Visit note: small angular air gripper, two fingers, double acting

The customer is a specialist maker of handling units who sells through automation dealers. Their series lacks the 16 mm bore size, and dealers lose small pick-and-place jobs over it. They expect 3,000 a year at a middle price. Dealers do the repairs, so seals must be changeable with hand tools.

What it must do:
- Hold parts up to 0.2 kg. Closing moment 0.39 N m on each finger at 0.5 MPa.
- Swing each finger at least 13° out from parallel and at least 3° past it.
- Run at 180 cycles a minute on 0.1 to 0.6 MPa; proof pressure 0.7 MPa.
- Let the user set and lock the closing speed on the gripper itself.

Room, over everything except hoses: 70 mm long, 48 wide, 26 thick. Mass below 105 g, because it rides on light arms.

It must fit what users already own:
- Jaws with two M3 screws 7 mm apart, the outer one 4 mm from the fingertip. Gripping faces are 9 mm apart when parallel.
- Mounting by two M4 screws 24 mm apart from either broad face, or by M3 bolts right through there; by two M4 16 mm apart on one narrow side; or by two M4 22 mm apart at the rear, around a 17 mm spigot 1 mm high. The rear adapters aren't drawn yet, so that pair may point any way.
- Two M5 hose fittings on one side, fed by an outside 5/2 valve.
- Optional T-slot cylinder switches, 6.2 mm wide and up to 5 high, which must not stand out. Throughout the series, a gripper with switches is mounted by its threads, not by through bolts.

It works indoors in dry assembly machines, on filtered air, and nobody will oil it. The cells are guarded, so a part may drop if the air fails.

# The design

**What one 16 mm piston can't do**

The jaws fix the first lever. Gripping faces 9 mm apart on fingers 7 mm wide put the pivots 16 mm apart, so a rod on the centre line works each finger at 8 mm.

Closing air acts on the bore less the rod. With a 7.42 mm rod that is 158 mm², or 79 N at 0.5 MPa. Each finger gets 79 / 2 × 8 = 0.32 N m, and 0.39 is asked.

A longer lever would need about 11.7 mm to leave something for friction. That moves the gripping faces to 16 mm apart, and the users' jaws no longer fit. Two pistons in tandem on one rod need a fixed, sealed partition and more air ways.

I put a second piston loose on the rod, ahead of the first. Closing air enters between them and drives them apart. The main piston pulls the fingers' inner arms back, while the second pushes their heels forward, outside the pivots. The same air does both jobs.

The heel roller sits 4.3 mm outside the pivot and 3.9 behind it. Its lever is 3.1 mm with the finger 15° out, 4.3 at parallel and 4.6 at 5° in. Before friction, each finger gets 0.46 N m at 15° out and 0.48 at parallel. The open end is the worst place, and friction may take 15% there.

**Forks on one pin**

Links between rod and fingers would add a pin at both ends of each link, each with its own play. Instead, each finger has a forked arm, and both forks take one roller on the rod's cross pin. From 15° out to 5° in, the rod moves 8 × (tan 15° + tan 5°) = 2.84 mm.

The contact moves only 0.28 mm along each fork. The two forks try to turn the roller opposite ways, so it partly slides. It serves as a hard, greased sleeve that can creep round to a fresh line.

The arms are 2 mm thick and lie just off the finger's middle. One finger shape, turned over, then makes both hands, with 0.16 mm between the arms. The rod's slot is 4.4 wide for the pair.

The hardest load on a fork comes when something blocks the fingers from opening at proof pressure. The main piston then pushes with 0.7 × 201 = 141 N, or 73 N square to each fork at 15°. About 2 mm from the contact, the prong is 2 × 2.1 mm, and 73 × 2 / 1.47 gives some 100 MPa. Hardened stainless 420 carries that easily.

**Pivots without bearings**

Each finger turns directly on a hardened 2.97 mm shaft. The 8 mm slot guides the 7.95 mm finger sideways. When the fingers shut on nothing at proof pressure, a shaft carries 55 N from the heel and 32 N from the fork. Together that is 87 N, which bends it to about 34 MPa (87 × 8 / 8 over 2.57 mm³). Ball bearings would not fit round this pivot, 2.6 mm from the finger's edge, and add nothing at 20° of swing.

The shaft stops on a 1 mm floor in the lower cheek. A cone-point screw holds it by a vee groove, and a 1.5 mm hole lets a drift push it out.

**Soft ends to the stroke**

A 1 mm rubber ring on the main piston meets the second piston when the fingers are open. An identical ring on the cap stops the main piston when they shut on nothing. There the second piston still pushes, through the fingers, so the ring takes about 174 N at proof pressure: 110 from the air and 63 from the forks. Over some 53 mm² that is 3.3 MPa.

The piston touches this ring 0.15 mm early. With rigid parts the fingers would stop 3.9° in; play and the rubber's give should bring them to about 5.4°.

**Air ways and the speed needle**

Both M5 ports are on the right side, 13 mm apart. The upper one opens straight between the pistons. The lower one feeds a passage drilled from the rear face and closed by a pressed ball. This leads to a needle valve and on into the rear chamber.

A separate throttle in the hose would cost no machining, but the setting has to be on the gripper. The needle's taper is 2° a side in a 1.5 mm hole, so a turn of its M3 thread opens π × 1.5 × 0.5 × tan 2° = 0.08 mm². I estimate 60 mm/s of piston speed at one turn, or under 50 ms for the stroke. There is no check valve, so the needle slows the opening too.

**A body that is cylinder, bearing and mount**

At 3,000 a year, the bodies need about 140 m of aluminium 6063 extrusion, some 250 kg. That justifies a simple die, and the profile brings both switch slots with it. Milling undercut slots into bar would add cuts on both sides of every body. The lengths are sawn, machined, tumbled, fine bored and hard anodised. The coat narrows the threads, so they are tapped 0.05 mm oversize.

The bore widens to 17 mm just behind the finger slot, so seals going in from the front clear the slot's edges. The rear M4 pair lies on a diagonal, clear of the switch slots and of the air passage. Its threads leave 1.0 mm to the bore, where proof pressure gives about 0.7 × 8 / 1.0 = 5.6 MPa.

**The moving pieces**

The fingers are investment cast, because milling the thin, offset arm from bar would waste most of the block. The faces that work are then milled and ground. The main piston and rod are one turned piece of stainless 303, bored hollow to save mass. The second piston is aluminium 7075, hard anodised because the rod and the heel rollers run on it.

Both pistons ride on acetal rings, so no metal touches the bore. Their nitrile seals are squeezed 10%, to keep friction low at 0.1 MPa. The cap is turned aluminium and needs no screws: air presses it onto a circlip.

Seals, wear rings, magnet, dowels, set screws, circlip, E-ring, ball, washer and nut are bought. There are no cables. A magnet on the main piston works the optional switches.

**Putting it together and opening it again**

The ball goes in first. The second piston, with its seals, slides over the rod's tapered end; then roller, cross pin and E-ring go on. This group enters the greased bore from the front. Cap and circlip follow from the rear. Each finger, with its heel roller pinned in, slides in from its side, and its shaft and set screw follow. The needle valve comes last.

For new seals, the dealer loosens two screws, drifts out the shafts, removes the fingers and draws the pistons out forwards. For the rod seal, the E-ring, cross pin and roller come off too. The cap's seal needs circlip pliers.

**Check against the brief**

- Closing moment 0.39 N m: to be tested. I expect 0.42 at parallel after friction, but only about 0.39 at 15° out, which leaves no margin. If the test falls short, the heel rollers must move outward; 0.5 mm adds about 0.02 N m.
- Parts of 0.2 kg: met at 0.5 MPa if the moment is. At 20 mm from the pivot each finger presses with 19.5 N; at a friction of 0.15 both hold 5.9 N against 2 N of weight. At 0.1 MPa they hold 1.5 N at most: missed with flat jaws. Shaped jaws, or a higher pressure for such parts, must be put to the buyer.
- Swing: met, 14 to 15° out and at least 3.9° in, for 13 and 3.
- 180 cycles a minute: to be tested, with the needle about a turn open or more.
- 0.1 MPa: to be tested. Opening has 20 N there and should need 13, or 18 when grease is short. That margin is thin too. Should the piston stick, the sliding seals must give way to a type with less friction.
- 0.7 MPa proof: stresses are low; to be tested for leaks.
- Speed set and locked on the gripper: met, by the needle and its lock nut.
- Size: met without hose fittings, 63.5 × 41.9 × 23.6 mm for 70 × 48 × 26, with fingers swinging and needle out. The fittings aren't in the model yet; one must be chosen that stands out 15.6 mm at most.
- Mass: met by estimate, 91 to 95 g of the 105 allowed.
- Jaws, mounts, ports and flush switches: met, with holes at the pitches asked and switch slots 6.4 mm wide and 5.3 deep. The given 22 and 17 mm leave only 0.5 mm between the rear threads and the spigot's recess. Adapters must follow the 45° diagonal. Through bolts cross the switch slots, as the series allows.
- Seals changed with hand tools: met.
- No oiling: to be tested. The front is open, so dust can reach the grease. If that does harm, the finger slot needs a cover.
- Price: not costed, which must be done before release. The second piston and heel rollers are what the extra moment costs.

design.py (build123d, millimetres) builds the pieces and their assembly, and ends with product, the parts list, where each made piece names the folder of its shop programs. Its other words: bodies: what moves as one, the first standing still; joins: how the copies of a body hold; joints: a tree, each at 0 in the pose drawn; after: joints that move first; holds_by: the pair that keeps a setting, or hand, or load; flexible: thin and springy; stops: copies that meet at the end of a range; loops: pins that close a linkage; followers: pushed along until they touch; order: each copy with the way it comes from, and how far; show: about six seconds of the product at work; stands: false if it is held, hung or bolted down; mounted: what a wall, door or bench holds; comes_out: pulls right out; along: threaded on before the wire is fixed; carries: the load of its use; yearly: how many are made in a year; spec: the ratings, loads, sizes and flows of such a product; turn: leaves its place by turning; drives: what moves each axis; tools: tool points with their payload.

FILE: design.py
"""Double-acting angular air gripper, 16 mm bore, with two pistons and a speed needle.

Body, cap and pistons are drawn with Z along the bore toward the fingertips, X across the width and Y through the
thickness. A station is a distance from the body's rear face.
"""
import math

from build123d import *


# Threads: major diameter, pitch, tap drill
M3 = (3, 0.5, 2.5)
M4 = (4, 0.7, 3.3)
M5 = (5, 0.8, 4.2)
M5_FINE = (5, 0.5, 4.5)
M3_CHAMFER = 0.35
DRILL_POINT = 118
SINK = 0.2  # chamfer at the mouth of a tapped hole
BREAK = 0.2  # broken edges
LEAD = 0.3  # lead-in chamfers for assembly
LEAD_ANGLE = 30  # lead-ins that a seal passes
RUNNING = 0.03  # play of a ground pin in its bore
SLIDING = 0.05  # play of a turned piece in its bore, and of a finger in the slot
COATED = 0.08  # play of rod, wear rings and cap in their bores, before these are hard anodised
HARD_COAT = 0.025  # hard anodising; half of it grows outward, so it changes a diameter by as much
TAP_OVERSIZE = 2 * HARD_COAT  # over 6H on the pitch diameter, so that the body's threads are 6H once coated

# Body
BODY_L, BODY_W, BODY_T = 44.6, 30.6, 23.6
CORNER_R = 0.4
BORE = 16  # the series' size
MOUTH_D, MOUTH_CHAMFER = 17, 0.4  # wider than the bore, so that the seals clear the slot
MOUTH_DEPTH = 15
SLOT_W, SLOT_DEPTH = 8, 14.6
PIVOT_X, PIVOT_AT, PIVOT_D = 8, 40.7, 3
PIVOT_HOLE_D = PIVOT_D + 0.01  # the coat closes it to a push fit on the shaft
PIVOT_FLOOR, DRIFT_D = 1, 1.5  # each shaft stops on a floor in the lower cheek, with a hole to push it out by
FACE_HOLE_X, FACE_HOLE_AT = 12, 24.5  # M4
# The cores cross the switch slots: as throughout the series, a gripper with switches is mounted by its threads
FACE_HOLE_CORE, FACE_THREAD = 3.4, 8  # right through for an M3 bolt, and tapped from both broad faces
REAR_HOLE_PITCH, REAR_HOLE_ANGLE = 22, 45  # two M4 in the rear face, on the diagonal, clear of the switch slots
REAR_THREAD, REAR_DRILLED = 8, 10
SIDE_HOLE_Y, SIDE_HOLE_AT, SIDE_THREAD, SIDE_DRILLED = 8, 30, 6.5, 8  # M4 in the left side
SET_SCREW_Y, SET_SCREW_L, SET_SCREW_SOCKET, SET_SCREW_TIP = -7.9, 5, 2, 0.7  # ISO 4027 M3, cone point, in the lower cheek
RECESS_D, RECESS_DEPTH, REAR_LEAD = 17, 1.5, 0.2  # locating recess 17 H9
CLIP_GROOVE_D, CLIP_GROOVE_W, CLIP_GROOVE_AT = 16.8, 1.1, 2.7  # groove for a DIN 472 ring 16 x 1
# The cap's seal passes the circlip groove untouched, and a cone leads it into a smaller seat
SEAT_D, SEAT_CONE_AT, BORE_END = 15, 4, 6.7
# Standard T-slot for cylinder switches 6.2 wide and up to 5 high, which lie flush
SWITCH_LIPS, SWITCH_LIP_T = 5.2, 0.8
SWITCH_W, SWITCH_DEPTH, SWITCH_R = 6.4, 5.3, 0.25  # inside of the right slot, and its twin on the left

# Air ways: the upper port closes the fingers; the lower one opens them, through the passage and the needle
PORT_Y, PORT_AT, NEEDLE_AT = 6.5, 18.3, 7.2
PORT_THREAD, PORT_DRILLED = 5.5, 7  # depths of the ports, M5 x 0.8 for standard fittings
CHAMBER_THREAD, CHAMBER_DEPTH = 6.25, 7  # seat of the needle housing
ORIFICE_D, ORIFICE_DEPTH = 1.5, 12.2
PASSAGE_X, PASSAGE_D, PASSAGE_DEPTH = 9.8, 2.25, 17.2
BALL_D, BALL_SEAT_D, BALL_SEAT_DEPTH = 2.5, 2.47, 2.5  # plug of the passage, pressed down to the step

# Finger: X outward and Y toward the tip, from the pivot
OPEN_ANGLE, SHUT_ANGLE = 15, 5
FINGER_L, FINGER_W, FINGER_T, FINGER_CHAMFER = 22.6, 7, SLOT_W - SLIDING, 0.5
FINGER_ROOT, HUB_R, HUB_WAIST, HUB_BLEND = 5.5, 2.6, 2.5, 4  # behind its root the finger narrows, to clear the rod
JAW_HOLE_FROM_TIP, JAW_HOLE_PITCH = 4, 7  # M3 for the user's jaws
ARM_L, ARM_W, ARM_T, ARM_GAP, ARM_FILLET = 11.5, 7.6, 2, 0.08, 1.6
ARM_NOSE_L, ARM_NOSE_W = 2.3, 1.1
FORK_W, FORK_LEAD = 4, 0.3
FORK_ROOT = 7.3
HEEL_OUT, HEEL_SHOULDER, HEEL_FLARE, HEEL_FILLET = 6.6, 1.7, 4, 1
HEEL_X, HEEL_Y = 4.3, -3.9  # centre of the heel roller
CLEVIS_W, CLEVIS_R = 4, 3  # room for the heel roller

# Pins and rollers
SHAFT_D, SHAFT_L, SHAFT_NOSE = PIVOT_D - RUNNING, 22.5, 0.8  # its lower end, which tapers
NOTCH_W, NOTCH_DEPTH = 1.2, 0.35  # a vee round the shaft takes the set screw's point
PIN_HEAD_D, PIN_HEAD_H, PIN_HEAD_CHAMFER = 3, 1, 0.15
PIN_D, PIN_L, PIN_LEAD = 2.5, 9.1, 0.4
PIN_GROOVE_D, PIN_GROOVE_W, PIN_GROOVE_AT = 1.9, 0.55, 7.5  # groove for a DIN 6799 ring 1.9
CENTRE_ROLLER_D, CENTRE_ROLLER_L = FORK_W - RUNNING, 4.3
HEEL_ROLLER_D, HEEL_ROLLER_L = 5.2, 3.6
HEEL_PIN_D, HEEL_PIN_L, HEEL_PIN_SEAT = 3.01, 7.8, 3  # dowel 3 p6, pressed into ground holes, and captive between the cheeks
CENTRE_ROLLER_BORE, HEEL_ROLLER_BORE = 2.6, 3.1  # with play for hardening

# Seals: bore and cord
BORE_SEAL, ROD_SEAL, CAP_SEAL, NEEDLE_SEAL = (13.2, 1.5), (7.1, 1.6), (13, 1), (2, 0.8)
# The sliding seals are squeezed 10%, the least that stays tight. Opening against them takes about 13 N, and 18 N when they
# are short of grease; 0.1 MPa gives 20 N
SEAL_ROOT_D, SEAL_GROOVE_W = 13.3, 2
CAP_ROOT_D, CAP_GROOVE_W = 13.4, 1.3  # the cap's stands still, and is squeezed 20%

# Main piston, from its rear face
ROD_BORE = 7.5
ROD_D, ROD_NOSE, ROD_CHAMFER = ROD_BORE - COATED, 3.5, 0.3
ROD_SLOT_W = 4.4
ROD_SLOT_DEPTH = 9
ROD_LEAD_ANGLE, ROD_BLEND = 15, 2  # the rod seal's lead-in to ISO 3601-2 starts under the ring's bore, and is rounded into the rod
WAIST_W = 1  # a waist with the same ramps takes the floor of the slot under the ring's bore too
PISTON_PIN_AT = 31.8
PISTON_L = PISTON_PIN_AT + ROD_NOSE
PISTON_D, PISTON_HEAD_L = 15.8, 9.2
WEAR_AT, WEAR_GROOVE_W, WEAR_ROOT_D = 0.8, 1.6, 14.4
PISTON_SEAL_AT = 3.1
MAGNET_L, MAGNET_D, MAGNET_BORE = 2.5, 14.6, 11
MAGNET_AT, MAGNET_GROOVE_W = 5.8, 2.6
LIP_D = 12  # the rubber magnet is stretched over it
HOLLOW_D, HOLLOW_DEPTH = 11, 5
POCKET_D, POCKET_DEPTH = 5.5, 23  # lightens the steel rod
BUMPER_D, BUMPER_BORE, BUMPER_T = 14, 7, 1  # one for each end of the stroke
VENT_W, VENT_ROOT_D = 2, 10  # two notches let the air into the hollow of a piston that rests on the bumper
WEAR_RING_L, WEAR_RING_GAP = 1.5, 1

# Second piston, from its rear face
SECOND_L = 12
SECOND_SEAL_AT, SECOND_WEAR_AT = 1.2, 3.8
SECOND_SKIRT_L, SECOND_NECK_D = 6, 12.5
ROD_SEAL_AT, ROD_SEAL_GROOVE_D, ROD_SEAL_GROOVE_W = 4.4, 10.3, 2.15
CROSSHEAD_L, CROSSHEAD_W, CROSSHEAD_T = 27, 7.8, 3
WING_FILLET = 3.5

# Cap, from its rear face
CAP_RIM_D, CAP_RIM_L = 15.8, 0.3
CAP_D, CAP_L, CAP_CHAMFER = SEAT_D - COATED, 3.1, 0.1
CAP_SEAL_AT = 1.3  # the thickness of the flange that bears on the circlip
CAP_PAD_L = 3.65  # its bumper meets the piston 0.15 early; the levers' play and the bumper's give make up the 5 degrees
CAP_POST_D, CAP_POST_L = 7.5, 9

# Retaining rings
CLIP_T, CLIP_LUG, CLIP_BACK, CLIP_HOLE, CLIP_GAP = 1, 3.8, 2, 1.7, 4.2
E_RING_D, E_RING_T, E_RING_GAP = 4.5, 0.5, 1.6

# Speed needle
WASHER_D, WASHER_BORE, WASHER_T, WASHER_FITTED = 6.9, 4.4, 0.7, 0.6
HOUSING_AF, HOUSING_H, HOUSING_CROWN, HOUSING_CLOCK = 7, 2.3, 0.8, 48
HOUSING_SHANK, HOUSING_RELIEF_D, HOUSING_RELIEF_W = 6.1, 4.3, 0.9
GLAND_D, GLAND_DEPTH = 3.5, 3.6
NEEDLE_OUT = 9.5  # from the body's side, fully open
NEEDLE_L, NEEDLE_THREAD_L, NEEDLE_RELIEF_D = 16.7, 10.4, 2.3
COLLAR_D, COLLAR_L, COLLAR_ROOT_D, COLLAR_GROOVE_W = GLAND_D - SLIDING, 2.1, 2.15, 1.1
COLLAR_AT = NEEDLE_OUT - WASHER_FITTED + HOUSING_SHANK - GLAND_DEPTH
# Each turn opens 0.08 mm2, for 60 mm/s of piston speed. The taper runs on past its seat, for an orifice that is drilled large
NEEDLE_SHANK_D, NEEDLE_TIP_D, NEEDLE_TAPER, NEEDLE_CONE_L = 2, 1.4, 2, 2.2
KEY_AF, KEY_DEPTH, KEY_DRILLED = 1.5, 1.6, 2.2  # socket for a 1.5 mm hexagon key
NUT_AF, NUT_H, NUT_GAP, NUT_CLOCK = 5.5, 2.4, 1, 45  # ISO 4032 M3


def tan(degrees):
    return math.tan(math.radians(degrees))


def point_length(d):
    """Length of a twist drill's point."""
    return d / 2 / tan(DRILL_POINT / 2)


def on_finger(x, y, angle=OPEN_ANGLE):
    """X and station of a point of the right finger, swung out by the angle."""
    sin, cos = math.sin(math.radians(angle)), math.cos(math.radians(angle))
    return PIVOT_X + x * cos + y * sin, PIVOT_AT - x * sin + y * cos


# Places that follow from the levers, with the fingers open
PIN_AT = PIVOT_AT + PIVOT_X * tan(OPEN_ANGLE)
STROKE = PIVOT_X * (tan(OPEN_ANGLE) + tan(SHUT_ANGLE))
PISTON_AT = PIN_AT - PISTON_PIN_AT
ROD_LEAD_D, ROD_LEAD_L = ROD_D - 2 * ROD_CHAMFER, ROD_CHAMFER / tan(ROD_LEAD_ANGLE)
WAIST_AT = PISTON_L - ROD_SLOT_DEPTH - WAIST_W / 2
HEEL_ROLLER_AT = on_finger(HEEL_X, HEEL_Y)[1]
SECOND_AT = HEEL_ROLLER_AT - HEEL_ROLLER_D / 2 - SECOND_L
SECOND_STROKE = on_finger(HEEL_X, HEEL_Y, -SHUT_ANGLE)[1] - HEEL_ROLLER_AT
CAP_AT = CLIP_GROOVE_AT + CLIP_T  # the air holds the cap on the circlip, and that on the rear wall of its groove
CAP_CONE_END = CAP_RIM_L + (CAP_RIM_D - CAP_D) / 2 / tan(LEAD_ANGLE)
NEEDLE_CONE_D = NEEDLE_TIP_D + 2 * NEEDLE_CONE_L * tan(NEEDLE_TAPER)
NEEDLE_TRAVEL = CHAMBER_DEPTH - (NEEDLE_L - BREAK - NEEDLE_OUT) + (ORIFICE_D - NEEDLE_TIP_D) / 2 / tan(NEEDLE_TAPER)
JAW_HOLES = [FINGER_L - JAW_HOLE_FROM_TIP - k * JAW_HOLE_PITCH for k in range(2)]
REAR_HOLES = [(hand * REAR_HOLE_PITCH / 2 * math.cos(math.radians(REAR_HOLE_ANGLE)),
               hand * REAR_HOLE_PITCH / 2 * math.sin(math.radians(REAR_HOLE_ANGLE))) for hand in (1, -1)]
SET_SCREW_DEPTH = BODY_W / 2 - PIVOT_X
SET_SCREW_DRILLED = SET_SCREW_DEPTH + 1.5 * M3[1]  # the drill spares the far wall of the pivot hole, which takes the screw's thrust
NOTCH_AT = BODY_T / 2 + SET_SCREW_Y - PIVOT_FLOOR
PIN_SEAT = LEAD - (PIN_HEAD_D - PIN_D) / 2  # how deep the head's rim lies in the rod's countersink
PIN_NECK = LEAD + RUNNING / 2
NUT_AT = WASHER_FITTED + HOUSING_H + NUT_GAP
BALL_AT = BALL_SEAT_DEPTH - math.sqrt(BALL_D**2 - PASSAGE_D**2) / 2


def half_section(*corners):
    """A sketch of (diameter, z) corners, to be revolved about Z."""
    with BuildSketch(Plane.XZ) as section:
        Polygon(*[(d / 2, z) for d, z in corners], align=None)
    return section.sketch


def groove(root_d, outer_d, at, width):
    """The section of a square groove."""
    return half_section((root_d, at), (outer_d, at), (outer_d, at + width), (root_d, at + width))


def tapped_hole(thread, length, drilled, core=None, pointed=True):
    """What drill, countersink and tap take out, down from z = 0."""
    major, core = thread[0], core or thread[2]
    tip = drilled + point_length(core) * pointed
    section = half_section((0, 0), (major + 2 * SINK, 0), (major, -SINK), (major, -length), (core, -length), (core, -drilled), (0, -tip))
    with BuildPart() as hole:
        revolve(section, Axis.Z)
    return hole.part


def drilled_hole(d, depth):
    """What a twist drill takes out, down from z = 0."""
    section = half_section((0, 0), (d, 0), (d, -depth), (0, -depth - point_length(d)))
    with BuildPart() as hole:
        revolve(section, Axis.Z)
    return hole.part


def body_profile():
    """The outline of the extrusion, with a switch slot in each narrow side."""
    side = BODY_W / 2
    quarter = [(side - SWITCH_DEPTH, SWITCH_W / 2), (side - SWITCH_LIP_T, SWITCH_W / 2), (side - SWITCH_LIP_T, SWITCH_LIPS / 2), (side, SWITCH_LIPS / 2), (side, BODY_T / 2)]
    upper = quarter + [(-x, y) for x, y in reversed(quarter)]
    with BuildSketch() as profile:
        Polygon(*upper, *[(-x, -y) for x, y in upper], align=None)
        fillet([v for v in profile.vertices() if abs(v.Y) > SWITCH_W], CORNER_R)
        fillet([v for v in profile.vertices() if abs(v.Y) < SWITCH_W], SWITCH_R)
    return profile.sketch


def make_body():
    profile = body_profile()
    mouth_at = BODY_L - MOUTH_DEPTH
    cylinder = half_section(
        (0, 0), (RECESS_D + 2 * BREAK, 0), (RECESS_D, BREAK), (RECESS_D, RECESS_DEPTH),
        (BORE + 2 * REAR_LEAD, RECESS_DEPTH), (BORE, RECESS_DEPTH + REAR_LEAD / tan(LEAD_ANGLE)),
        (BORE, SEAT_CONE_AT), (SEAT_D, SEAT_CONE_AT + (BORE - SEAT_D) / 2 / tan(LEAD_ANGLE)), (SEAT_D, BORE_END), (BORE, BORE_END),
        (BORE, mouth_at - (MOUTH_D - BORE) / 2 / tan(LEAD_ANGLE)), (MOUTH_D, mouth_at),
        (MOUTH_D, BODY_L - MOUTH_CHAMFER), (MOUTH_D + 2 * MOUTH_CHAMFER, BODY_L), (0, BODY_L))
    clip_groove = groove(SEAT_D, CLIP_GROOVE_D, CLIP_GROOVE_AT, CLIP_GROOVE_W)
    face_hole = tapped_hole(M4, FACE_THREAD, BODY_T / 2, FACE_HOLE_CORE)
    rear_hole = tapped_hole(M4, REAR_THREAD, REAR_DRILLED)
    side_hole = tapped_hole(M4, SIDE_THREAD, SIDE_DRILLED)
    set_screw_hole = tapped_hole(M3, SET_SCREW_DEPTH, SET_SCREW_DRILLED)
    port = tapped_hole(M5, PORT_THREAD, PORT_DRILLED)
    chamber = tapped_hole(M5_FINE, CHAMBER_THREAD, CHAMBER_DEPTH, pointed=False)
    orifice = drilled_hole(ORIFICE_D, ORIFICE_DEPTH)
    passage = drilled_hole(PASSAGE_D, PASSAGE_DEPTH)

    def rear(x, y):
        return Plane((x, y, 0), z_dir=(0, 0, -1))

    def broad(side, x, station):
        return Plane((x, side * BODY_T / 2, station), z_dir=(0, side, 0))

    def narrow(side, y, station):
        return Plane((side * BODY_W / 2, y, station), z_dir=(side, 0, 0))

    both = (1, -1)
    with BuildPart() as body:
        with BuildSketch():
            RectangleRounded(BODY_W, BODY_T, CORNER_R)
        extrude(amount=BODY_L)
        chamfer(body.edges().filter_by(Plane.XY), BREAK)
        extrude(profile, BODY_L, mode=Mode.INTERSECT)
        revolve(cylinder, Axis.Z, mode=Mode.SUBTRACT)
        revolve(clip_groove, Axis.Z, mode=Mode.SUBTRACT)
        with Locations((0, 0, BODY_L - SLOT_DEPTH / 2)):
            Box(BODY_W, SLOT_W, SLOT_DEPTH, mode=Mode.SUBTRACT)
        # Pivot holes and their set screws
        with Locations(*[broad(1, hand * PIVOT_X, PIVOT_AT) for hand in both]):
            CounterSinkHole(PIVOT_HOLE_D / 2, PIVOT_D / 2 + LEAD, BODY_T - PIVOT_FLOOR, 90)
            Hole(DRIFT_D / 2, BODY_T)
        with Locations(*[narrow(side, SET_SCREW_Y, PIVOT_AT) for side in both]):
            add(set_screw_hole, mode=Mode.SUBTRACT)
        # Mounting holes in the broad faces, the rear face and the left side
        with Locations(*[broad(side, hand * FACE_HOLE_X, FACE_HOLE_AT) for side in both for hand in both]):
            add(face_hole, mode=Mode.SUBTRACT)
        with Locations(*[rear(x, y) for x, y in REAR_HOLES]):
            add(rear_hole, mode=Mode.SUBTRACT)
        with Locations(*[narrow(-1, side * SIDE_HOLE_Y, SIDE_HOLE_AT) for side in both]):
            add(side_hole, mode=Mode.SUBTRACT)
        # Air ways
        with Locations(*[narrow(1, side * PORT_Y, PORT_AT) for side in both]):
            add(port, mode=Mode.SUBTRACT)
        with Locations(narrow(1, -PORT_Y, NEEDLE_AT)):
            add(chamber, mode=Mode.SUBTRACT)
        with Locations(narrow(1, PORT_Y, PORT_AT), narrow(1, -PORT_Y, NEEDLE_AT)):
            add(orifice, mode=Mode.SUBTRACT)
        with Locations(rear(PASSAGE_X, -PORT_Y)):
            add(passage, mode=Mode.SUBTRACT)
            CounterSinkHole(BALL_SEAT_D / 2, BALL_SEAT_D / 2 + SINK, BALL_SEAT_DEPTH, 90)
    return body.part


def finger_outline():
    """Shank, hub and heel in plan."""
    half, ear_r = FINGER_W / 2, HEEL_OUT - HEEL_X
    slant = math.atan2(HEEL_Y, HEEL_X) - math.acos((HUB_R - ear_r) / math.hypot(HEEL_X, HEEL_Y))
    back = Vector(math.cos(slant), math.sin(slant))  # square to the heel's rear face
    ear = Vector(HEEL_X, HEEL_Y) + back * ear_r
    with BuildSketch() as outline:
        with BuildLine():
            Polyline((-HUB_R, 0), (-HUB_R, HUB_WAIST), (-half, FINGER_ROOT), (-half, FINGER_L), (half, FINGER_L),
                     (half, HEEL_FLARE), (HEEL_OUT, HEEL_SHOULDER), (HEEL_OUT, HEEL_Y))
            TangentArc((HEEL_OUT, HEEL_Y), ear, tangent=(0, -1))
            Line(ear, back * HUB_R)
            TangentArc((-HUB_R, 0), back * HUB_R, tangent=(0, -1))
        make_face()
        chamfer(outline.vertices().group_by(Axis.Y)[-1], FINGER_CHAMFER)
        fillet([v for v in outline.vertices() if v.X > 0 and 0 < v.Y < FINGER_ROOT], HEEL_FILLET)
        fillet(outline.vertices().sort_by_distance((-HUB_R, HUB_WAIST, 0))[0], HUB_BLEND)
    return outline.sketch


def arm_outline(fork_w=FORK_W):
    """The forked inner arm in plan."""
    half, edge = FINGER_W / 2, ARM_W / 2
    with BuildSketch() as arm:
        Polygon((half, -edge), (0, FINGER_ROOT), (-half, FINGER_ROOT), (-half, edge), (ARM_NOSE_L - ARM_L, edge),
                (-ARM_L, edge - ARM_NOSE_W), (-ARM_L, -edge), align=None)
        fillet(arm.vertices().sort_by_distance((-half, edge, 0))[0], ARM_FILLET)
        with Locations((-(FORK_ROOT + ARM_L) / 2, 0)):
            SlotCenterToCenter(ARM_L - FORK_ROOT, fork_w, mode=Mode.SUBTRACT)
        fillet(arm.vertices().group_by(Axis.X)[0], FORK_LEAD)
    return arm.sketch


def finger_form(stock=0.0):
    """The lever without its holes; with stock on its sides, gripping face, arm and fork it is the casting."""
    outline, clevis = finger_outline(), clevis_outline()
    arm = Pos(0, 0, -ARM_GAP - ARM_T / 2) * arm_outline(FORK_W - 2 * stock)  # off the middle, to pass its twin
    with BuildPart() as finger:
        extrude(outline, FINGER_T / 2, both=True)
        chamfer(finger.edges().filter_by(Plane.XY), FINGER_CHAMFER)
        if stock:
            for face in [*finger.faces().filter_by(Plane.XY), finger.faces().sort_by(Axis.X)[0]]:
                extrude(face, stock)
        extrude(arm, ARM_T / 2 + stock, both=True)
        extrude(clevis, CLEVIS_W / 2, both=True, mode=Mode.SUBTRACT)
    return finger.part


def clevis_outline(reach=FINGER_W):
    """The pocket for the heel roller, open to the rear and to the outside."""
    with BuildSketch() as pocket:
        with Locations((HEEL_X - CLEVIS_R, HEEL_Y + CLEVIS_R)):
            Rectangle(reach, FINGER_W, align=(Align.MIN, Align.MAX))
        fillet(pocket.vertices().sort_by_distance((0, 0, 0))[0], CLEVIS_R)
    return pocket.sketch


def make_finger():
    form = finger_form()
    with BuildPart() as finger:
        add(form)
        with Locations(Plane.XY.offset(FINGER_T / 2), Plane.YX.offset(FINGER_T / 2)):
            CounterSinkHole(PIVOT_D / 2, PIVOT_D / 2 + LEAD, FINGER_T, 90)
        with Locations(*[Plane((HEEL_X, HEEL_Y, side * FINGER_T / 2), z_dir=(0, 0, side)) for side in (1, -1)]):
            CounterSinkHole(HEEL_PIN_SEAT / 2, HEEL_PIN_SEAT / 2 + BREAK, FINGER_T, 90)
        with Locations(*[Plane((side * FINGER_W / 2, y, 0), z_dir=(side, 0, 0)) for side in (1, -1) for y in JAW_HOLES]):
            CounterSinkHole(M3[0] / 2, M3[0] / 2 + BREAK / 2, FINGER_W, 90)
    return finger.part


def make_main_piston():
    section = half_section(
        (HOLLOW_D, 0), (PISTON_D - 2 * BREAK, 0), (PISTON_D, BREAK), (PISTON_D, MAGNET_AT), (LIP_D, MAGNET_AT),
        (LIP_D, PISTON_HEAD_L - BREAK), (LIP_D - 2 * BREAK, PISTON_HEAD_L), (ROD_D, PISTON_HEAD_L),
        (ROD_D, WAIST_AT - ROD_LEAD_L), (ROD_LEAD_D, WAIST_AT), (ROD_LEAD_D, WAIST_AT + WAIST_W), (ROD_D, WAIST_AT + WAIST_W + ROD_LEAD_L),
        (ROD_D, PISTON_L - ROD_LEAD_L), (ROD_LEAD_D, PISTON_L), (0, PISTON_L),
        (0, POCKET_DEPTH + point_length(POCKET_D)), (POCKET_D, POCKET_DEPTH), (POCKET_D, HOLLOW_DEPTH), (HOLLOW_D, HOLLOW_DEPTH))
    grooves = [groove(WEAR_ROOT_D, BORE, WEAR_AT, WEAR_GROOVE_W),
               groove(SEAL_ROOT_D, BORE, PISTON_SEAL_AT, SEAL_GROOVE_W),
               groove(MAGNET_BORE, BORE, MAGNET_AT, MAGNET_GROOVE_W)]
    with BuildPart() as piston:
        revolve(section, Axis.Z)
        rod_edges = piston.edges().filter_by(GeomType.CIRCLE).filter_by(lambda edge: math.isclose(edge.radius, ROD_D / 2))
        fillet(rod_edges.filter_by_position(Axis.Z, WAIST_AT / 2, PISTON_L), ROD_BLEND)
        for cut in grooves:
            revolve(cut, Axis.Z, mode=Mode.SUBTRACT)
        # The slot for the arms and the roller, with a lead-in at its mouth
        with BuildSketch(Plane.YZ):
            flank = [(ROD_SLOT_W / 2, PISTON_L - ROD_SLOT_DEPTH), (ROD_SLOT_W / 2, PISTON_L - LEAD), (ROD_SLOT_W / 2 + LEAD, PISTON_L)]
            Polygon(*flank, *[(-y, z) for y, z in reversed(flank)], align=None)
        extrude(amount=ROD_BORE, both=True, mode=Mode.SUBTRACT)
        with Locations(Plane((0, ROD_D / 2, PISTON_PIN_AT), z_dir=(0, 1, 0))):
            CounterSinkHole(PIN_D / 2, PIN_D / 2 + LEAD, ROD_BORE, 90)
    return piston.part


def make_second_piston():
    head_at = SECOND_L - CROSSHEAD_T
    section = half_section(
        (ROD_BORE + 2 * ROD_CHAMFER, 0), (PISTON_D - 2 * ROD_CHAMFER, 0), (PISTON_D, ROD_CHAMFER), (PISTON_D, SECOND_SKIRT_L),
        (SECOND_NECK_D, SECOND_SKIRT_L), (SECOND_NECK_D, head_at), (CROSSHEAD_L, head_at), (CROSSHEAD_L, SECOND_L),
        (ROD_BORE, SECOND_L), (ROD_BORE, ROD_CHAMFER))
    grooves = [groove(SEAL_ROOT_D, BORE, SECOND_SEAL_AT, SEAL_GROOVE_W),
               groove(WEAR_ROOT_D, BORE, SECOND_WEAR_AT, WEAR_GROOVE_W),
               groove(ROD_D, ROD_SEAL_GROOVE_D, ROD_SEAL_AT, ROD_SEAL_GROOVE_W)]
    with BuildPart() as piston:
        revolve(section, Axis.Z)
        for cut in grooves:
            revolve(cut, Axis.Z, mode=Mode.SUBTRACT)
        # The crosshead keeps a round boss, and two wings that run in the body's slot
        with BuildSketch(Plane.XY.offset(head_at)):
            Circle(CROSSHEAD_L)
            add(crosshead_outline(), mode=Mode.SUBTRACT)
        extrude(amount=CROSSHEAD_T, mode=Mode.SUBTRACT)
    return piston.part


def crosshead_outline():
    with BuildSketch() as outline:
        Rectangle(CROSSHEAD_L + 2, CROSSHEAD_W)
        Circle(SECOND_NECK_D / 2)
        fillet([v for v in outline.vertices() if abs(v.X) < BORE / 2], WING_FILLET)
    return outline.sketch


def make_cap():
    section = half_section(
        (0, 0), (CAP_RIM_D, 0), (CAP_RIM_D, CAP_RIM_L), (CAP_D, CAP_CONE_END), (CAP_D, CAP_L - CAP_CHAMFER), (CAP_D - 2 * CAP_CHAMFER, CAP_L),
        (BUMPER_D, CAP_L), (BUMPER_D, CAP_PAD_L), (CAP_POST_D, CAP_PAD_L),
        (CAP_POST_D, CAP_POST_L - LEAD), (CAP_POST_D - 2 * LEAD, CAP_POST_L), (0, CAP_POST_L))
    seal_groove = groove(CAP_ROOT_D, BORE, CAP_SEAL_AT, CAP_GROOVE_W)
    with BuildPart() as cap:
        revolve(section, Axis.Z)
        revolve(seal_groove, Axis.Z, mode=Mode.SUBTRACT)
    return cap.part


def make_pivot_shaft():
    end_d, root_d, flat = SHAFT_D - 2 * LEAD, SHAFT_D - 2 * NOTCH_DEPTH, NOTCH_W / 2 - NOTCH_DEPTH
    section = half_section((0, 0), (end_d, 0), (SHAFT_D, SHAFT_NOSE), (SHAFT_D, SHAFT_L - LEAD), (end_d, SHAFT_L), (0, SHAFT_L))
    notch = half_section((SHAFT_D, NOTCH_AT - NOTCH_W / 2), (SHAFT_D, NOTCH_AT + NOTCH_W / 2), (root_d, NOTCH_AT + flat), (root_d, NOTCH_AT - flat))
    with BuildPart() as shaft:
        revolve(section, Axis.Z)
        revolve(notch, Axis.Z, mode=Mode.SUBTRACT)
    return shaft.part


def make_centre_pin():
    ring_groove = groove(PIN_GROOVE_D, PIN_HEAD_D, -PIN_GROOVE_AT - PIN_GROOVE_W, PIN_GROOVE_W)
    shank_d = PIN_D - RUNNING
    section = half_section(
        (0, -PIN_L), (shank_d - 2 * PIN_LEAD, -PIN_L), (shank_d, PIN_LEAD - PIN_L), (shank_d, -PIN_NECK), (PIN_HEAD_D, -PIN_SEAT),
        (PIN_HEAD_D, PIN_HEAD_H - PIN_HEAD_CHAMFER), (PIN_HEAD_D - 2 * PIN_HEAD_CHAMFER, PIN_HEAD_H), (0, PIN_HEAD_H))
    with BuildPart() as pin:
        revolve(section, Axis.Z)
        revolve(ring_groove, Axis.Z, mode=Mode.SUBTRACT)
    return pin.part


def roller(d, bore, length):
    with BuildPart() as part:
        Cylinder(d / 2, length)
        chamfer(part.edges().filter_by(GeomType.CIRCLE), BREAK)
        with Locations(Plane.XY.offset(length / 2), Plane.YX.offset(length / 2)):
            CounterSinkHole(bore / 2, bore / 2 + LEAD, length, 90)
    return part.part


def make_centre_roller():
    return roller(CENTRE_ROLLER_D, CENTRE_ROLLER_BORE, CENTRE_ROLLER_L)


def make_heel_roller():
    return roller(HEEL_ROLLER_D, HEEL_ROLLER_BORE, HEEL_ROLLER_L)


def bumper_outline():
    with BuildSketch() as outline:
        Circle(BUMPER_D / 2)
        with PolarLocations(BUMPER_D / 2, 2):
            SlotOverall(BUMPER_D - VENT_ROOT_D, VENT_W, mode=Mode.SUBTRACT)
    return outline.sketch


def make_bumper():
    outline = bumper_outline()
    with BuildPart() as bumper:
        with BuildSketch():
            add(outline)
            Circle(BUMPER_BORE / 2, mode=Mode.SUBTRACT)
        extrude(amount=BUMPER_T)
    return bumper.part


def make_needle_housing():
    lead = (M5_FINE[0] - HOUSING_RELIEF_D) / 2
    blank_d = HOUSING_AF + 2 * HOUSING_CROWN
    section = half_section(
        (M3[0], HOUSING_H), (HOUSING_AF, HOUSING_H), (blank_d, HOUSING_H - HOUSING_CROWN), (blank_d, 0),
        (HOUSING_RELIEF_D, 0), (HOUSING_RELIEF_D, -HOUSING_RELIEF_W), (M5_FINE[0], -HOUSING_RELIEF_W),
        (M5_FINE[0], lead - HOUSING_SHANK), (HOUSING_RELIEF_D, -HOUSING_SHANK), (GLAND_D + BREAK, -HOUSING_SHANK),
        (GLAND_D, BREAK / 2 / tan(LEAD_ANGLE) - HOUSING_SHANK), (GLAND_D, GLAND_DEPTH - HOUSING_SHANK), (M3[0], GLAND_DEPTH - HOUSING_SHANK))
    with BuildPart() as housing:
        revolve(section, Axis.Z)
        with BuildSketch():
            RegularPolygon(HOUSING_AF / 2, 6, major_radius=False)
        extrude(amount=HOUSING_SHANK, both=True, mode=Mode.INTERSECT)
    return housing.part


def make_needle():
    collar_end, cone_at = COLLAR_AT + COLLAR_L, NEEDLE_L - BREAK - NEEDLE_CONE_L
    section = half_section(
        (0, 0), (M3[0] - 2 * M3_CHAMFER, 0), (M3[0], -M3_CHAMFER), (M3[0], -NEEDLE_THREAD_L),
        (NEEDLE_RELIEF_D, -NEEDLE_THREAD_L), (NEEDLE_RELIEF_D, -COLLAR_AT), (COLLAR_D, -COLLAR_AT), (COLLAR_D, -collar_end),
        (NEEDLE_SHANK_D, -collar_end), (NEEDLE_SHANK_D, -cone_at), (NEEDLE_CONE_D, -cone_at),
        (NEEDLE_TIP_D, BREAK - NEEDLE_L), (NEEDLE_TIP_D - 2 * BREAK, -NEEDLE_L), (0, -NEEDLE_L))
    seal_groove = groove(COLLAR_ROOT_D, GLAND_D, -COLLAR_AT - (COLLAR_L + COLLAR_GROOVE_W) / 2, COLLAR_GROOVE_W)
    pilot = drilled_hole(KEY_AF, KEY_DRILLED)
    with BuildPart() as needle:
        revolve(section, Axis.Z)
        revolve(seal_groove, Axis.Z, mode=Mode.SUBTRACT)
        add(pilot, mode=Mode.SUBTRACT)
        with BuildSketch():
            RegularPolygon(KEY_AF / 2, 6, major_radius=False)
        extrude(amount=-KEY_DEPTH, mode=Mode.SUBTRACT)
    return needle.part


# Bought parts
def o_ring(cord, inner_d, outer_d):
    """As fitted, midway between the two diameters that squeeze it."""
    with BuildPart() as ring:
        Torus((inner_d + outer_d) / 4, cord / 2)
    return ring.part


def make_bore_seal():
    return o_ring(BORE_SEAL[1], SEAL_ROOT_D, BORE)


def make_rod_seal():
    return o_ring(ROD_SEAL[1], ROD_D, ROD_SEAL_GROOVE_D)


def make_cap_seal():
    return o_ring(CAP_SEAL[1], CAP_ROOT_D, SEAT_D)


def make_needle_seal():
    return o_ring(NEEDLE_SEAL[1], COLLAR_ROOT_D, GLAND_D)


def make_sealing_washer():
    with BuildPart() as washer:
        Cylinder(WASHER_D / 2, WASHER_T)
        fillet(washer.edges().filter_by(GeomType.CIRCLE), BREAK)
        Hole(WASHER_BORE / 2)
    return washer.part


def make_magnet():
    with BuildPart() as magnet:
        Cylinder(MAGNET_D / 2, MAGNET_L)
        Hole(MAGNET_BORE / 2)
    return magnet.part


def make_wear_ring():
    with BuildPart() as ring:
        Cylinder((BORE - COATED) / 2, WEAR_RING_L)
        Hole(WEAR_ROOT_D / 2)
        Box(WEAR_RING_GAP, BORE, WEAR_RING_L, align=(Align.CENTER, Align.MIN, Align.CENTER), mode=Mode.SUBTRACT)
    return ring.part


def make_circlip():
    outer = CLIP_GROOVE_D / 2
    reach, across = outer - CLIP_LUG + CLIP_HOLE, CLIP_GAP / 2 + CLIP_HOLE  # a plier hole from the middle of the ring, and of the gap
    turn = math.asin(across / reach)
    with BuildPart() as ring:
        with BuildSketch() as flat:
            Circle(outer + CLIP_BACK)
            with Locations((0, -0.2 * CLIP_BACK)):
                Circle(outer - 0.8 * CLIP_BACK, mode=Mode.SUBTRACT)  # off centre: the ring thins toward its lugs
            with Locations(Rot(0, 0, math.degrees(turn)) * Pos(-CLIP_GAP / 4, -outer)):
                Rectangle(2 * CLIP_HOLE + CLIP_GAP / 2, 2 * CLIP_LUG)
            mirror(about=Plane.YZ)
            Circle(outer, mode=Mode.INTERSECT)
            Rectangle(CLIP_GAP, 2 * outer, align=(Align.CENTER, Align.MAX), mode=Mode.SUBTRACT)
            fillet(flat.vertices(), 0.2 * CLIP_BACK)
            with Locations(*[(side * across, -reach * math.cos(turn)) for side in (-1, 1)]):
                Circle(CLIP_HOLE / 2, mode=Mode.SUBTRACT)
        extrude(amount=CLIP_T)
    return ring.part


def make_e_ring():
    with BuildPart() as ring:
        with BuildSketch():
            Circle(E_RING_D / 2)
            Circle(PIN_GROOVE_D / 2, mode=Mode.SUBTRACT)
            Rectangle(E_RING_D, E_RING_GAP, align=(Align.MIN, Align.CENTER), mode=Mode.SUBTRACT)
        extrude(amount=E_RING_T)
    return ring.part


def make_heel_pin():
    with BuildPart() as pin:
        Cylinder(HEEL_PIN_D / 2, HEEL_PIN_L)
        chamfer(pin.edges().filter_by(GeomType.CIRCLE), LEAD)
    return pin.part


def make_set_screw():
    with BuildPart() as screw:
        Cylinder(M3[0] / 2, SET_SCREW_L, align=(Align.CENTER, Align.CENTER, Align.MAX))
        chamfer(screw.edges().sort_by(Axis.Z)[0], (M3[0] - SET_SCREW_TIP) / 2)
        with BuildSketch():
            RegularPolygon(KEY_AF / 2, 6, major_radius=False)
        extrude(amount=-SET_SCREW_SOCKET, mode=Mode.SUBTRACT)
    return screw.part


def make_lock_nut():
    rise = tan(30)
    crown = half_section((M3[0], 0), (NUT_AF, 0), (NUT_AF + 2, rise), (NUT_AF + 2, NUT_H - rise), (NUT_AF, NUT_H), (M3[0], NUT_H))
    with BuildPart() as nut:
        with BuildSketch():
            RegularPolygon(NUT_AF / 2, 6, major_radius=False)
        extrude(amount=NUT_H)
        revolve(crown, Axis.Z, mode=Mode.INTERSECT)
    return nut.part


def make_ball():
    with BuildPart() as ball:
        Sphere(BALL_D / 2)
    return ball.part


# The gripper lies on a broad face, with its rear face at y = 0 and its fingers toward -y
AXIS_Z = BODY_T / 2


def at(x, y, station):
    """A point of the body, in the product's frame."""
    return [x, -station, AXIS_Z + y]


def on_bore(station):
    return Location(at(0, 0, station), (90, 0, 0))


def on_needle(out, clock=0):
    """On the needle's axis, so far out from the body's side."""
    return Location(at(BODY_W / 2 + out, -PORT_Y, NEEDLE_AT), (0, 90, 0)) * Rot(0, 0, -clock)


def finger_place(hand):
    """The right finger (hand 1) is the left one turned over about the bore."""
    return Pos(0, 0, AXIS_Z) * Rot(0, 90 + 90 * hand, 0) * Location((-PIVOT_X, -PIVOT_AT, 0), (0, 0, 180 - OPEN_ANGLE))

if __name__ == "__main__":
    finger, shaft, set_screw = make_finger(), make_pivot_shaft(), make_set_screw()
    heel_roller, heel_pin, bore_seal = make_heel_roller(), make_heel_pin(), make_bore_seal()
    wear_ring, bumper = make_wear_ring(), make_bumper()
    hands = (1, -1)
    screw_top = PIVOT_X + SHAFT_D / 2 - (NOTCH_W - SET_SCREW_TIP) / 2 + SET_SCREW_L
    assembly = Compound(children=[
        on_bore(0) * make_body(),  # Body-1
        *[finger_place(hand) * finger for hand in hands],  # Finger
        *[finger_place(hand) * Pos(HEEL_X, HEEL_Y) * heel_roller for hand in hands],  # Heel roller
        *[finger_place(hand) * Pos(HEEL_X, HEEL_Y) * heel_pin for hand in hands],  # Heel pin
        *[Location(at(hand * PIVOT_X, PIVOT_FLOOR - BODY_T / 2, PIVOT_AT)) * shaft for hand in hands],  # Pivot shaft
        *[Location(at(hand * screw_top, SET_SCREW_Y, PIVOT_AT), (0, 90 * hand, 0)) * set_screw for hand in hands],  # Set screw
        on_bore(PISTON_AT) * make_main_piston(),  # Main piston-1
        on_bore(PISTON_AT + WEAR_AT + WEAR_GROOVE_W / 2) * wear_ring,  # Wear ring-1
        on_bore(PISTON_AT + PISTON_SEAL_AT + SEAL_GROOVE_W / 2) * bore_seal,  # Piston seal-1
        on_bore(PISTON_AT + MAGNET_AT + MAGNET_GROOVE_W / 2) * make_magnet(),  # Magnet-1
        on_bore(PISTON_AT + PISTON_HEAD_L) * bumper,  # Bumper-1
        Location(at(0, ROD_D / 2, PIN_AT)) * make_centre_pin(),  # Centre pin-1
        Location(at(0, 0, PIN_AT)) * make_centre_roller(),  # Centre roller-1
        Location(at(0, ROD_D / 2 - PIN_GROOVE_AT - PIN_GROOVE_W, PIN_AT), (0, 0, 90)) * make_e_ring(),  # E-ring-1
        on_bore(SECOND_AT) * make_second_piston(),  # Second piston-1
        on_bore(SECOND_AT + SECOND_SEAL_AT + SEAL_GROOVE_W / 2) * bore_seal,  # Piston seal-2
        on_bore(SECOND_AT + SECOND_WEAR_AT + WEAR_GROOVE_W / 2) * wear_ring,  # Wear ring-2
        on_bore(SECOND_AT + ROD_SEAL_AT + ROD_SEAL_GROOVE_W / 2) * make_rod_seal(),  # Rod seal-1
        on_bore(CAP_AT) * make_cap(),  # Cap-1
        on_bore(CAP_AT + CAP_SEAL_AT + CAP_GROOVE_W / 2) * make_cap_seal(),  # Cap seal-1
        on_bore(CAP_AT + CAP_PAD_L) * bumper,  # Bumper-2
        on_bore(CLIP_GROOVE_AT) * make_circlip(),  # Circlip-1
        Location(at(PASSAGE_X, -PORT_Y, BALL_AT)) * make_ball(),  # Ball plug-1
        on_needle(WASHER_FITTED / 2) * make_sealing_washer(),  # Sealing washer-1
        on_needle(WASHER_FITTED, HOUSING_CLOCK) * make_needle_housing(),  # Needle housing-1
        on_needle(NEEDLE_OUT) * make_needle(),  # Needle-1
        on_needle(NEEDLE_OUT - COLLAR_AT - COLLAR_L / 2) * make_needle_seal(),  # Needle seal-1
        on_needle(NUT_AT, NUT_CLOCK) * make_lock_nut(),  # Lock nut-1
    ])

FORWARD, BACKWARD, UP, DOWN, RIGHT, LEFT = [0, -1, 0], [0, 1, 0], [0, 0, 1], [0, 0, -1], [1, 0, 0], [-1, 0, 0]
SWING = OPEN_ANGLE + SHUT_ANGLE
TURN = 360 / M3[1]  # degrees of needle or nut for each millimetre
PRESSURE, PROOF_PRESSURE = 0.5, 0.7  # MPa
PISTON_AREA = math.pi / 4 * BORE**2
PIN_CENTRE = at(0, 0, PIN_AT)
GRIP_X, GRIP_AT = on_finger(-FINGER_W / 2, 20)  # the rated grip lies 20 from the pivot


def planned(male, thread, start, end):
    return {"male": male, "d": thread[0], "pitch": thread[1], "from": start, "to": end}


def fork_way(hand):
    return [hand * math.cos(math.radians(OPEN_ANGLE)), math.sin(math.radians(OPEN_ANGLE)), 0]


product = {
    "name": "Angular air gripper, 16 mm bore, double acting",
    "yearly": 3000,
    "pieces": {
        "Body": {"folder": "body", "material": "aluminium 6063-T6", "finish": "matt anodised aluminium",
                 "threads": [planned(False, M5_FINE, [BODY_W / 2, -PORT_Y, NEEDLE_AT], [BODY_W / 2 - CHAMBER_THREAD, -PORT_Y, NEEDLE_AT])]},
        "Finger": {"folder": "finger", "material": "stainless steel 420", "finish": "stainless steel"},
        "Pivot shaft": {"folder": "pivot_shaft", "material": "stainless steel 420", "finish": "stainless steel"},
        "Main piston": {"folder": "main_piston", "material": "stainless steel 303", "finish": "stainless steel"},
        "Second piston": {"folder": "second_piston", "material": "aluminium 7075-T6", "finish": "dark grey anodised aluminium"},
        "Cap": {"folder": "cap", "material": "aluminium 6061-T6", "finish": "anodised aluminium"},
        "Centre pin": {"folder": "centre_pin", "material": "stainless steel 420", "finish": "stainless steel"},
        "Centre roller": {"folder": "centre_roller", "material": "steel C45", "finish": "ground steel"},
        "Heel roller": {"folder": "heel_roller", "material": "steel C45", "finish": "ground steel"},
        "Bumper": {"folder": "bumper", "material": "rubber NBR", "finish": "#c8962e rubber"},
        "Needle housing": {"folder": "needle_housing", "material": "brass C360", "finish": "nickel",
                           "threads": [planned(True, M5_FINE, [0, 0, -HOUSING_RELIEF_W], [0, 0, -HOUSING_SHANK]),
                                       planned(False, M3, [0, 0, HOUSING_H], [0, 0, GLAND_DEPTH - HOUSING_SHANK])]},
        "Needle": {"folder": "needle", "material": "alloy steel 42CrMo4", "finish": "nickel",
                   "threads": [planned(True, M3, [0, 0, 0], [0, 0, -NEEDLE_THREAD_L])]},
        "Lock nut": {"bought": "ISO4032 M3", "finish": "nickel"},
        "Set screw": {"bought": f"socket set screw ISO 4027 M3x{SET_SCREW_L}, cone point", "material": "alloy steel, 45H", "finish": "blackened steel", "grams": 0.18,
                      "threads": [planned(True, M3, [0, 0, 0], [0, 0, (M3[0] - SET_SCREW_TIP) / 2 - SET_SCREW_L])]},
        "E-ring": {"bought": "DIN6799 1.9"},
        "Ball plug": {"bought": f"BALL {BALL_D}"},
        "Piston seal": {"bought": "ORING %gx%g" % BORE_SEAL, "material": "rubber NBR"},
        "Cap seal": {"bought": "ORING %gx%g" % CAP_SEAL, "material": "rubber NBR"},
        "Rod seal": {"bought": "ORING %gx%g" % ROD_SEAL, "material": "rubber NBR"},
        "Needle seal": {"bought": "ORING %gx%g" % NEEDLE_SEAL, "material": "rubber NBR"},
        # The washer's steel core takes the housing's clamping force; it is drawn as one piece with its rubber
        "Sealing washer": {"bought": "sealing washer for M5, nitrile on a steel core, 6.9 x 4.4 x 0.7", "material": "rubber NBR", "finish": "black rubber", "grams": 0.05},
        "Circlip": {"bought": "bore circlip DIN 472 16 x 1, groove 16.8 x 1.1", "material": "spring steel", "finish": "blackened spring steel", "grams": 0.61},
        "Heel pin": {"bought": f"hardened dowel pin {HEEL_PIN_SEAT} p6 x {HEEL_PIN_L}", "material": "hardened steel, 60 HRC", "finish": "ground steel", "grams": 0.42},
        "Wear ring": {"bought": "split piston guide ring 16 x 14.4 x 1.5, acetal", "material": "acetal (POM)", "finish": "white plastic", "grams": 0.08, "flexible": True},
        "Magnet": {"bought": "rubber-bonded piston ring magnet 14.6 x 11 x 2.5", "material": "rubber NBR", "finish": "#4a3f38 rubber", "grams": 0.65},
    },
    # Each roller turns freely on its pin, but is listed with the body that carries it
    "bodies": {
        "body": ["Body-1"],
        "main piston": ["Main piston-1", "Wear ring-1", "Piston seal-1", "Magnet-1", "Bumper-1", "Centre pin-1", "Centre roller-1", "E-ring-1"],
        "second piston": ["Second piston-1", "Piston seal-2", "Wear ring-2", "Rod seal-1"],
        "right finger": ["Finger-1", "Heel roller-1", "Heel pin-1"],
        "left finger": ["Finger-2", "Heel roller-2", "Heel pin-2"],
        "needle": ["Needle-1", "Needle seal-1"],
        "lock nut": ["Lock nut-1"],
    },
    "joins": [
        ["Heel pin-1", "Finger-1", "press"], ["Heel pin-2", "Finger-2", "press"], ["Ball plug-1", "Body-1", "press"],
        ["Circlip-1", "Body-1", "snap"], ["E-ring-1", "Centre pin-1", "snap"],
        ["Bumper-1", "Main piston-1", "press"], ["Bumper-2", "Cap-1", "press"],  # stretched onto the rod and the post
        ["Set screw-1", "Body-1", "glue"], ["Set screw-2", "Body-1", "glue"],  # thread locker
    ],
    "joints": [
        {"name": "grip", "type": "slide", "on": "body", "moves": "main piston", "at": at(0, 0, PISTON_AT), "axis": BACKWARD, "range": [0, STROKE]},
        {"name": "right finger", "type": "hinge", "on": "body", "moves": "right finger", "at": at(PIVOT_X, 0, PIVOT_AT), "axis": DOWN, "range": [0, SWING]},
        {"name": "left finger", "type": "hinge", "on": "body", "moves": "left finger", "at": at(-PIVOT_X, 0, PIVOT_AT), "axis": UP, "range": [0, SWING]},
        {"name": "second piston", "type": "slide", "on": "body", "moves": "second piston", "at": at(0, 0, SECOND_AT), "axis": FORWARD, "range": [0, SECOND_STROKE]},
        # The seal's drag keeps the needle while it is being set; in service the nut locks it against the housing
        {"name": "needle", "type": "screw", "on": "body", "moves": "needle", "at": at(BODY_W / 2, -PORT_Y, NEEDLE_AT), "axis": LEFT, "pitch": M3[1],
         "range": [0, NEEDLE_TRAVEL * TURN], "after": {"lock nut": -NUT_GAP * TURN}, "holds_by": ["Needle seal-1", "Needle housing-1"]},
        {"name": "lock nut", "type": "screw", "on": "needle", "moves": "lock nut", "at": at(BODY_W / 2, -PORT_Y, NEEDLE_AT), "axis": LEFT, "pitch": M3[1],
         "range": [(NUT_AT - NEEDLE_OUT) * TURN, NUT_GAP * TURN], "comes_out": True},
    ],
    "loops": [
        {"between": ["right finger", "main piston"], "type": "slot", "at": PIN_CENTRE, "axis": UP, "along": fork_way(1)},
        {"between": ["left finger", "main piston"], "type": "slot", "at": PIN_CENTRE, "axis": UP, "along": fork_way(-1)},
    ],
    # No spring or weight: the closing air presses the crosshead onto the heel rollers, and they push it back on opening
    "followers": [{"joint": "second piston", "between": ["Second piston-1", "Heel roller-1"], "toward": 1}],
    "stops": [
        {"joint": "grip", "at": 0, "between": ["Bumper-1", "Second piston-1"]},
        {"joint": "grip", "at": STROKE, "between": ["Main piston-1", "Bumper-2"]},
        {"joint": "needle", "at": 0, "between": ["Needle-1", "Needle housing-1"]},
        {"joint": "needle", "at": NEEDLE_TRAVEL * TURN, "between": ["Needle-1", "Body-1"]},
        {"joint": "lock nut", "at": NUT_GAP * TURN, "between": ["Lock nut-1", "Needle housing-1"]},
    ],
    # At 0.5 MPa the whole bore opens with 100 N. Closing, each piston's ring gives 79 N: on levers of 8 and 4.3 that is
    # 0.48 N m a finger before friction and 0.42 after it, for a rating of 0.39. There are no electrics; an outside 5/2 valve
    # feeds the ports. The air drives both pistons, but the drive names the main one, with its opening force
    "drives": [{"joint": "grip", "by": ["Body-1", "Main piston-1"], "rated": round(PRESSURE * PISTON_AREA), "peak": round(PROOF_PRESSURE * PISTON_AREA), "speed": 60}],
    "tools": [{"on": "Finger-1", "at": at(GRIP_X, 0, GRIP_AT), "payload_kg": 0.2}],
    "order": [
        {"put": ["Body-1"]},
        {"put": ["Ball plug-1"], "from": BACKWARD, "travel": 5},
        {"group": "second", "steps": [
            {"put": ["Second piston-1"]},
            {"put": ["Rod seal-1"], "from": BACKWARD, "travel": 10},
            {"put": ["Wear ring-2"], "from": BACKWARD, "travel": 8},
            {"put": ["Piston seal-2"], "from": BACKWARD, "travel": 6}]},
        {"group": "pistons", "steps": [
            {"put": ["Main piston-1"]},
            {"put": ["Piston seal-1"], "from": BACKWARD, "travel": 8},
            {"put": ["Wear ring-1"], "from": BACKWARD, "travel": 5},
            {"put": ["Magnet-1"], "from": FORWARD, "travel": 32},
            {"put": ["Bumper-1"], "from": FORWARD, "travel": 30},
            {"put": ["@second"], "from": FORWARD, "travel": 30},
            {"put": ["Centre roller-1"], "from": FORWARD, "travel": 8},
            {"put": ["Centre pin-1"], "from": UP, "travel": 12},
            {"put": ["E-ring-1"], "from": FORWARD, "travel": 8}]},
        {"put": ["@pistons"], "from": FORWARD, "travel": 38},
        {"group": "cap", "steps": [
            {"put": ["Cap-1"]},
            {"put": ["Cap seal-1"], "from": FORWARD, "travel": 12},
            {"put": ["Bumper-2"], "from": FORWARD, "travel": 8}]},
        {"put": ["@cap"], "from": BACKWARD, "travel": 16},
        {"put": ["Circlip-1"], "from": BACKWARD, "travel": 6},
        *[step for n, hand in ((1, 1), (2, -1)) for step in (
            {"group": f"finger {n}", "steps": [
                {"put": [f"Finger-{n}"]},
                {"put": [f"Heel roller-{n}"], "from": fork_way(hand), "travel": 8},
                {"put": [f"Heel pin-{n}"], "from": [0, 0, -hand], "travel": 10}]},
            {"put": [f"@finger {n}"], "turn": {"at": PIN_CENTRE, "axis": [0, 0, -hand], "angle": OPEN_ANGLE}, "from": [hand, 0, 0], "travel": 22},
            {"put": [f"Pivot shaft-{n}"], "from": UP, "travel": 26},
            {"put": [f"Set screw-{n}"], "from": [hand, 0, 0], "travel": 8})],
        {"group": "stem", "steps": [{"put": ["Needle-1"]}, {"put": ["Needle seal-1"], "from": LEFT, "travel": 8}]},
        {"group": "valve", "steps": [
            {"put": ["Needle housing-1"]},
            {"put": ["@stem"], "from": LEFT, "travel": 16},
            {"put": ["Sealing washer-1"], "from": LEFT, "travel": 10}]},
        {"put": ["@valve"], "from": RIGHT, "travel": 10},
        {"put": ["Lock nut-1"], "from": RIGHT, "travel": 8},
    ],
    "show": [
        {"move": {"grip": STROKE}, "seconds": 1.2},
        {"move": {"grip": 0}, "seconds": 0.8},
        {"move": {"lock nut": -NUT_GAP * TURN / 4}, "seconds": 0.3},
        {"move": {"needle": NUT_GAP * TURN}, "seconds": 0.8},  # about one turn off its seat
        {"move": {"lock nut": 0}, "seconds": 0.3},
        {"move": {"grip": STROKE}, "seconds": 1.8},
        {"move": {"grip": 0}, "seconds": 0.8},
    ],
    "stands": False,
    "mounted": ["Body-1"],
    "carries": [{"on": ["Finger-1", "Finger-2"], "newtons": 2}],
    "spec": {
        "grams": 91,
        "size": [None, 62.5, BODY_T],
        "mates": [["Body-1", "M5"], ["Body-1", "M4"], ["Body-1", "holes 24"], ["Body-1", "holes 22"], ["Finger-1", "M3"]],
        # The rated closing moment of one finger, N mm, which both pistons give together
        "work": [{"drive": "grip", "by": "fluid", "out": "right finger", "travel": SWING, "newtons": 390, "rated": round(PRESSURE * PISTON_AREA)}],
        # Proof pressure, and the rated moment at that pressure
        "loads": [{"in": "Body-1", "bar": 10 * PROOF_PRESSURE}, {"joint": "right finger", "newton_metres": 0.55}],
        "flows": [
            {"of": "air", "bar": 6, "in": at(BODY_W / 2 - 1, -PORT_Y, PORT_AT), "out": at(0, -PORT_Y + 1, NEEDLE_AT + 2.5), "open": {"needle": 0}, "shut": {"needle": NEEDLE_TRAVEL * TURN}, "bore": 0.5},
            {"of": "air", "bar": 6, "in": at(BODY_W / 2 - 1, PORT_Y, PORT_AT), "out": at(0, 7.4, SECOND_AT - BUMPER_T), "bore": 0.5}],
    },
}
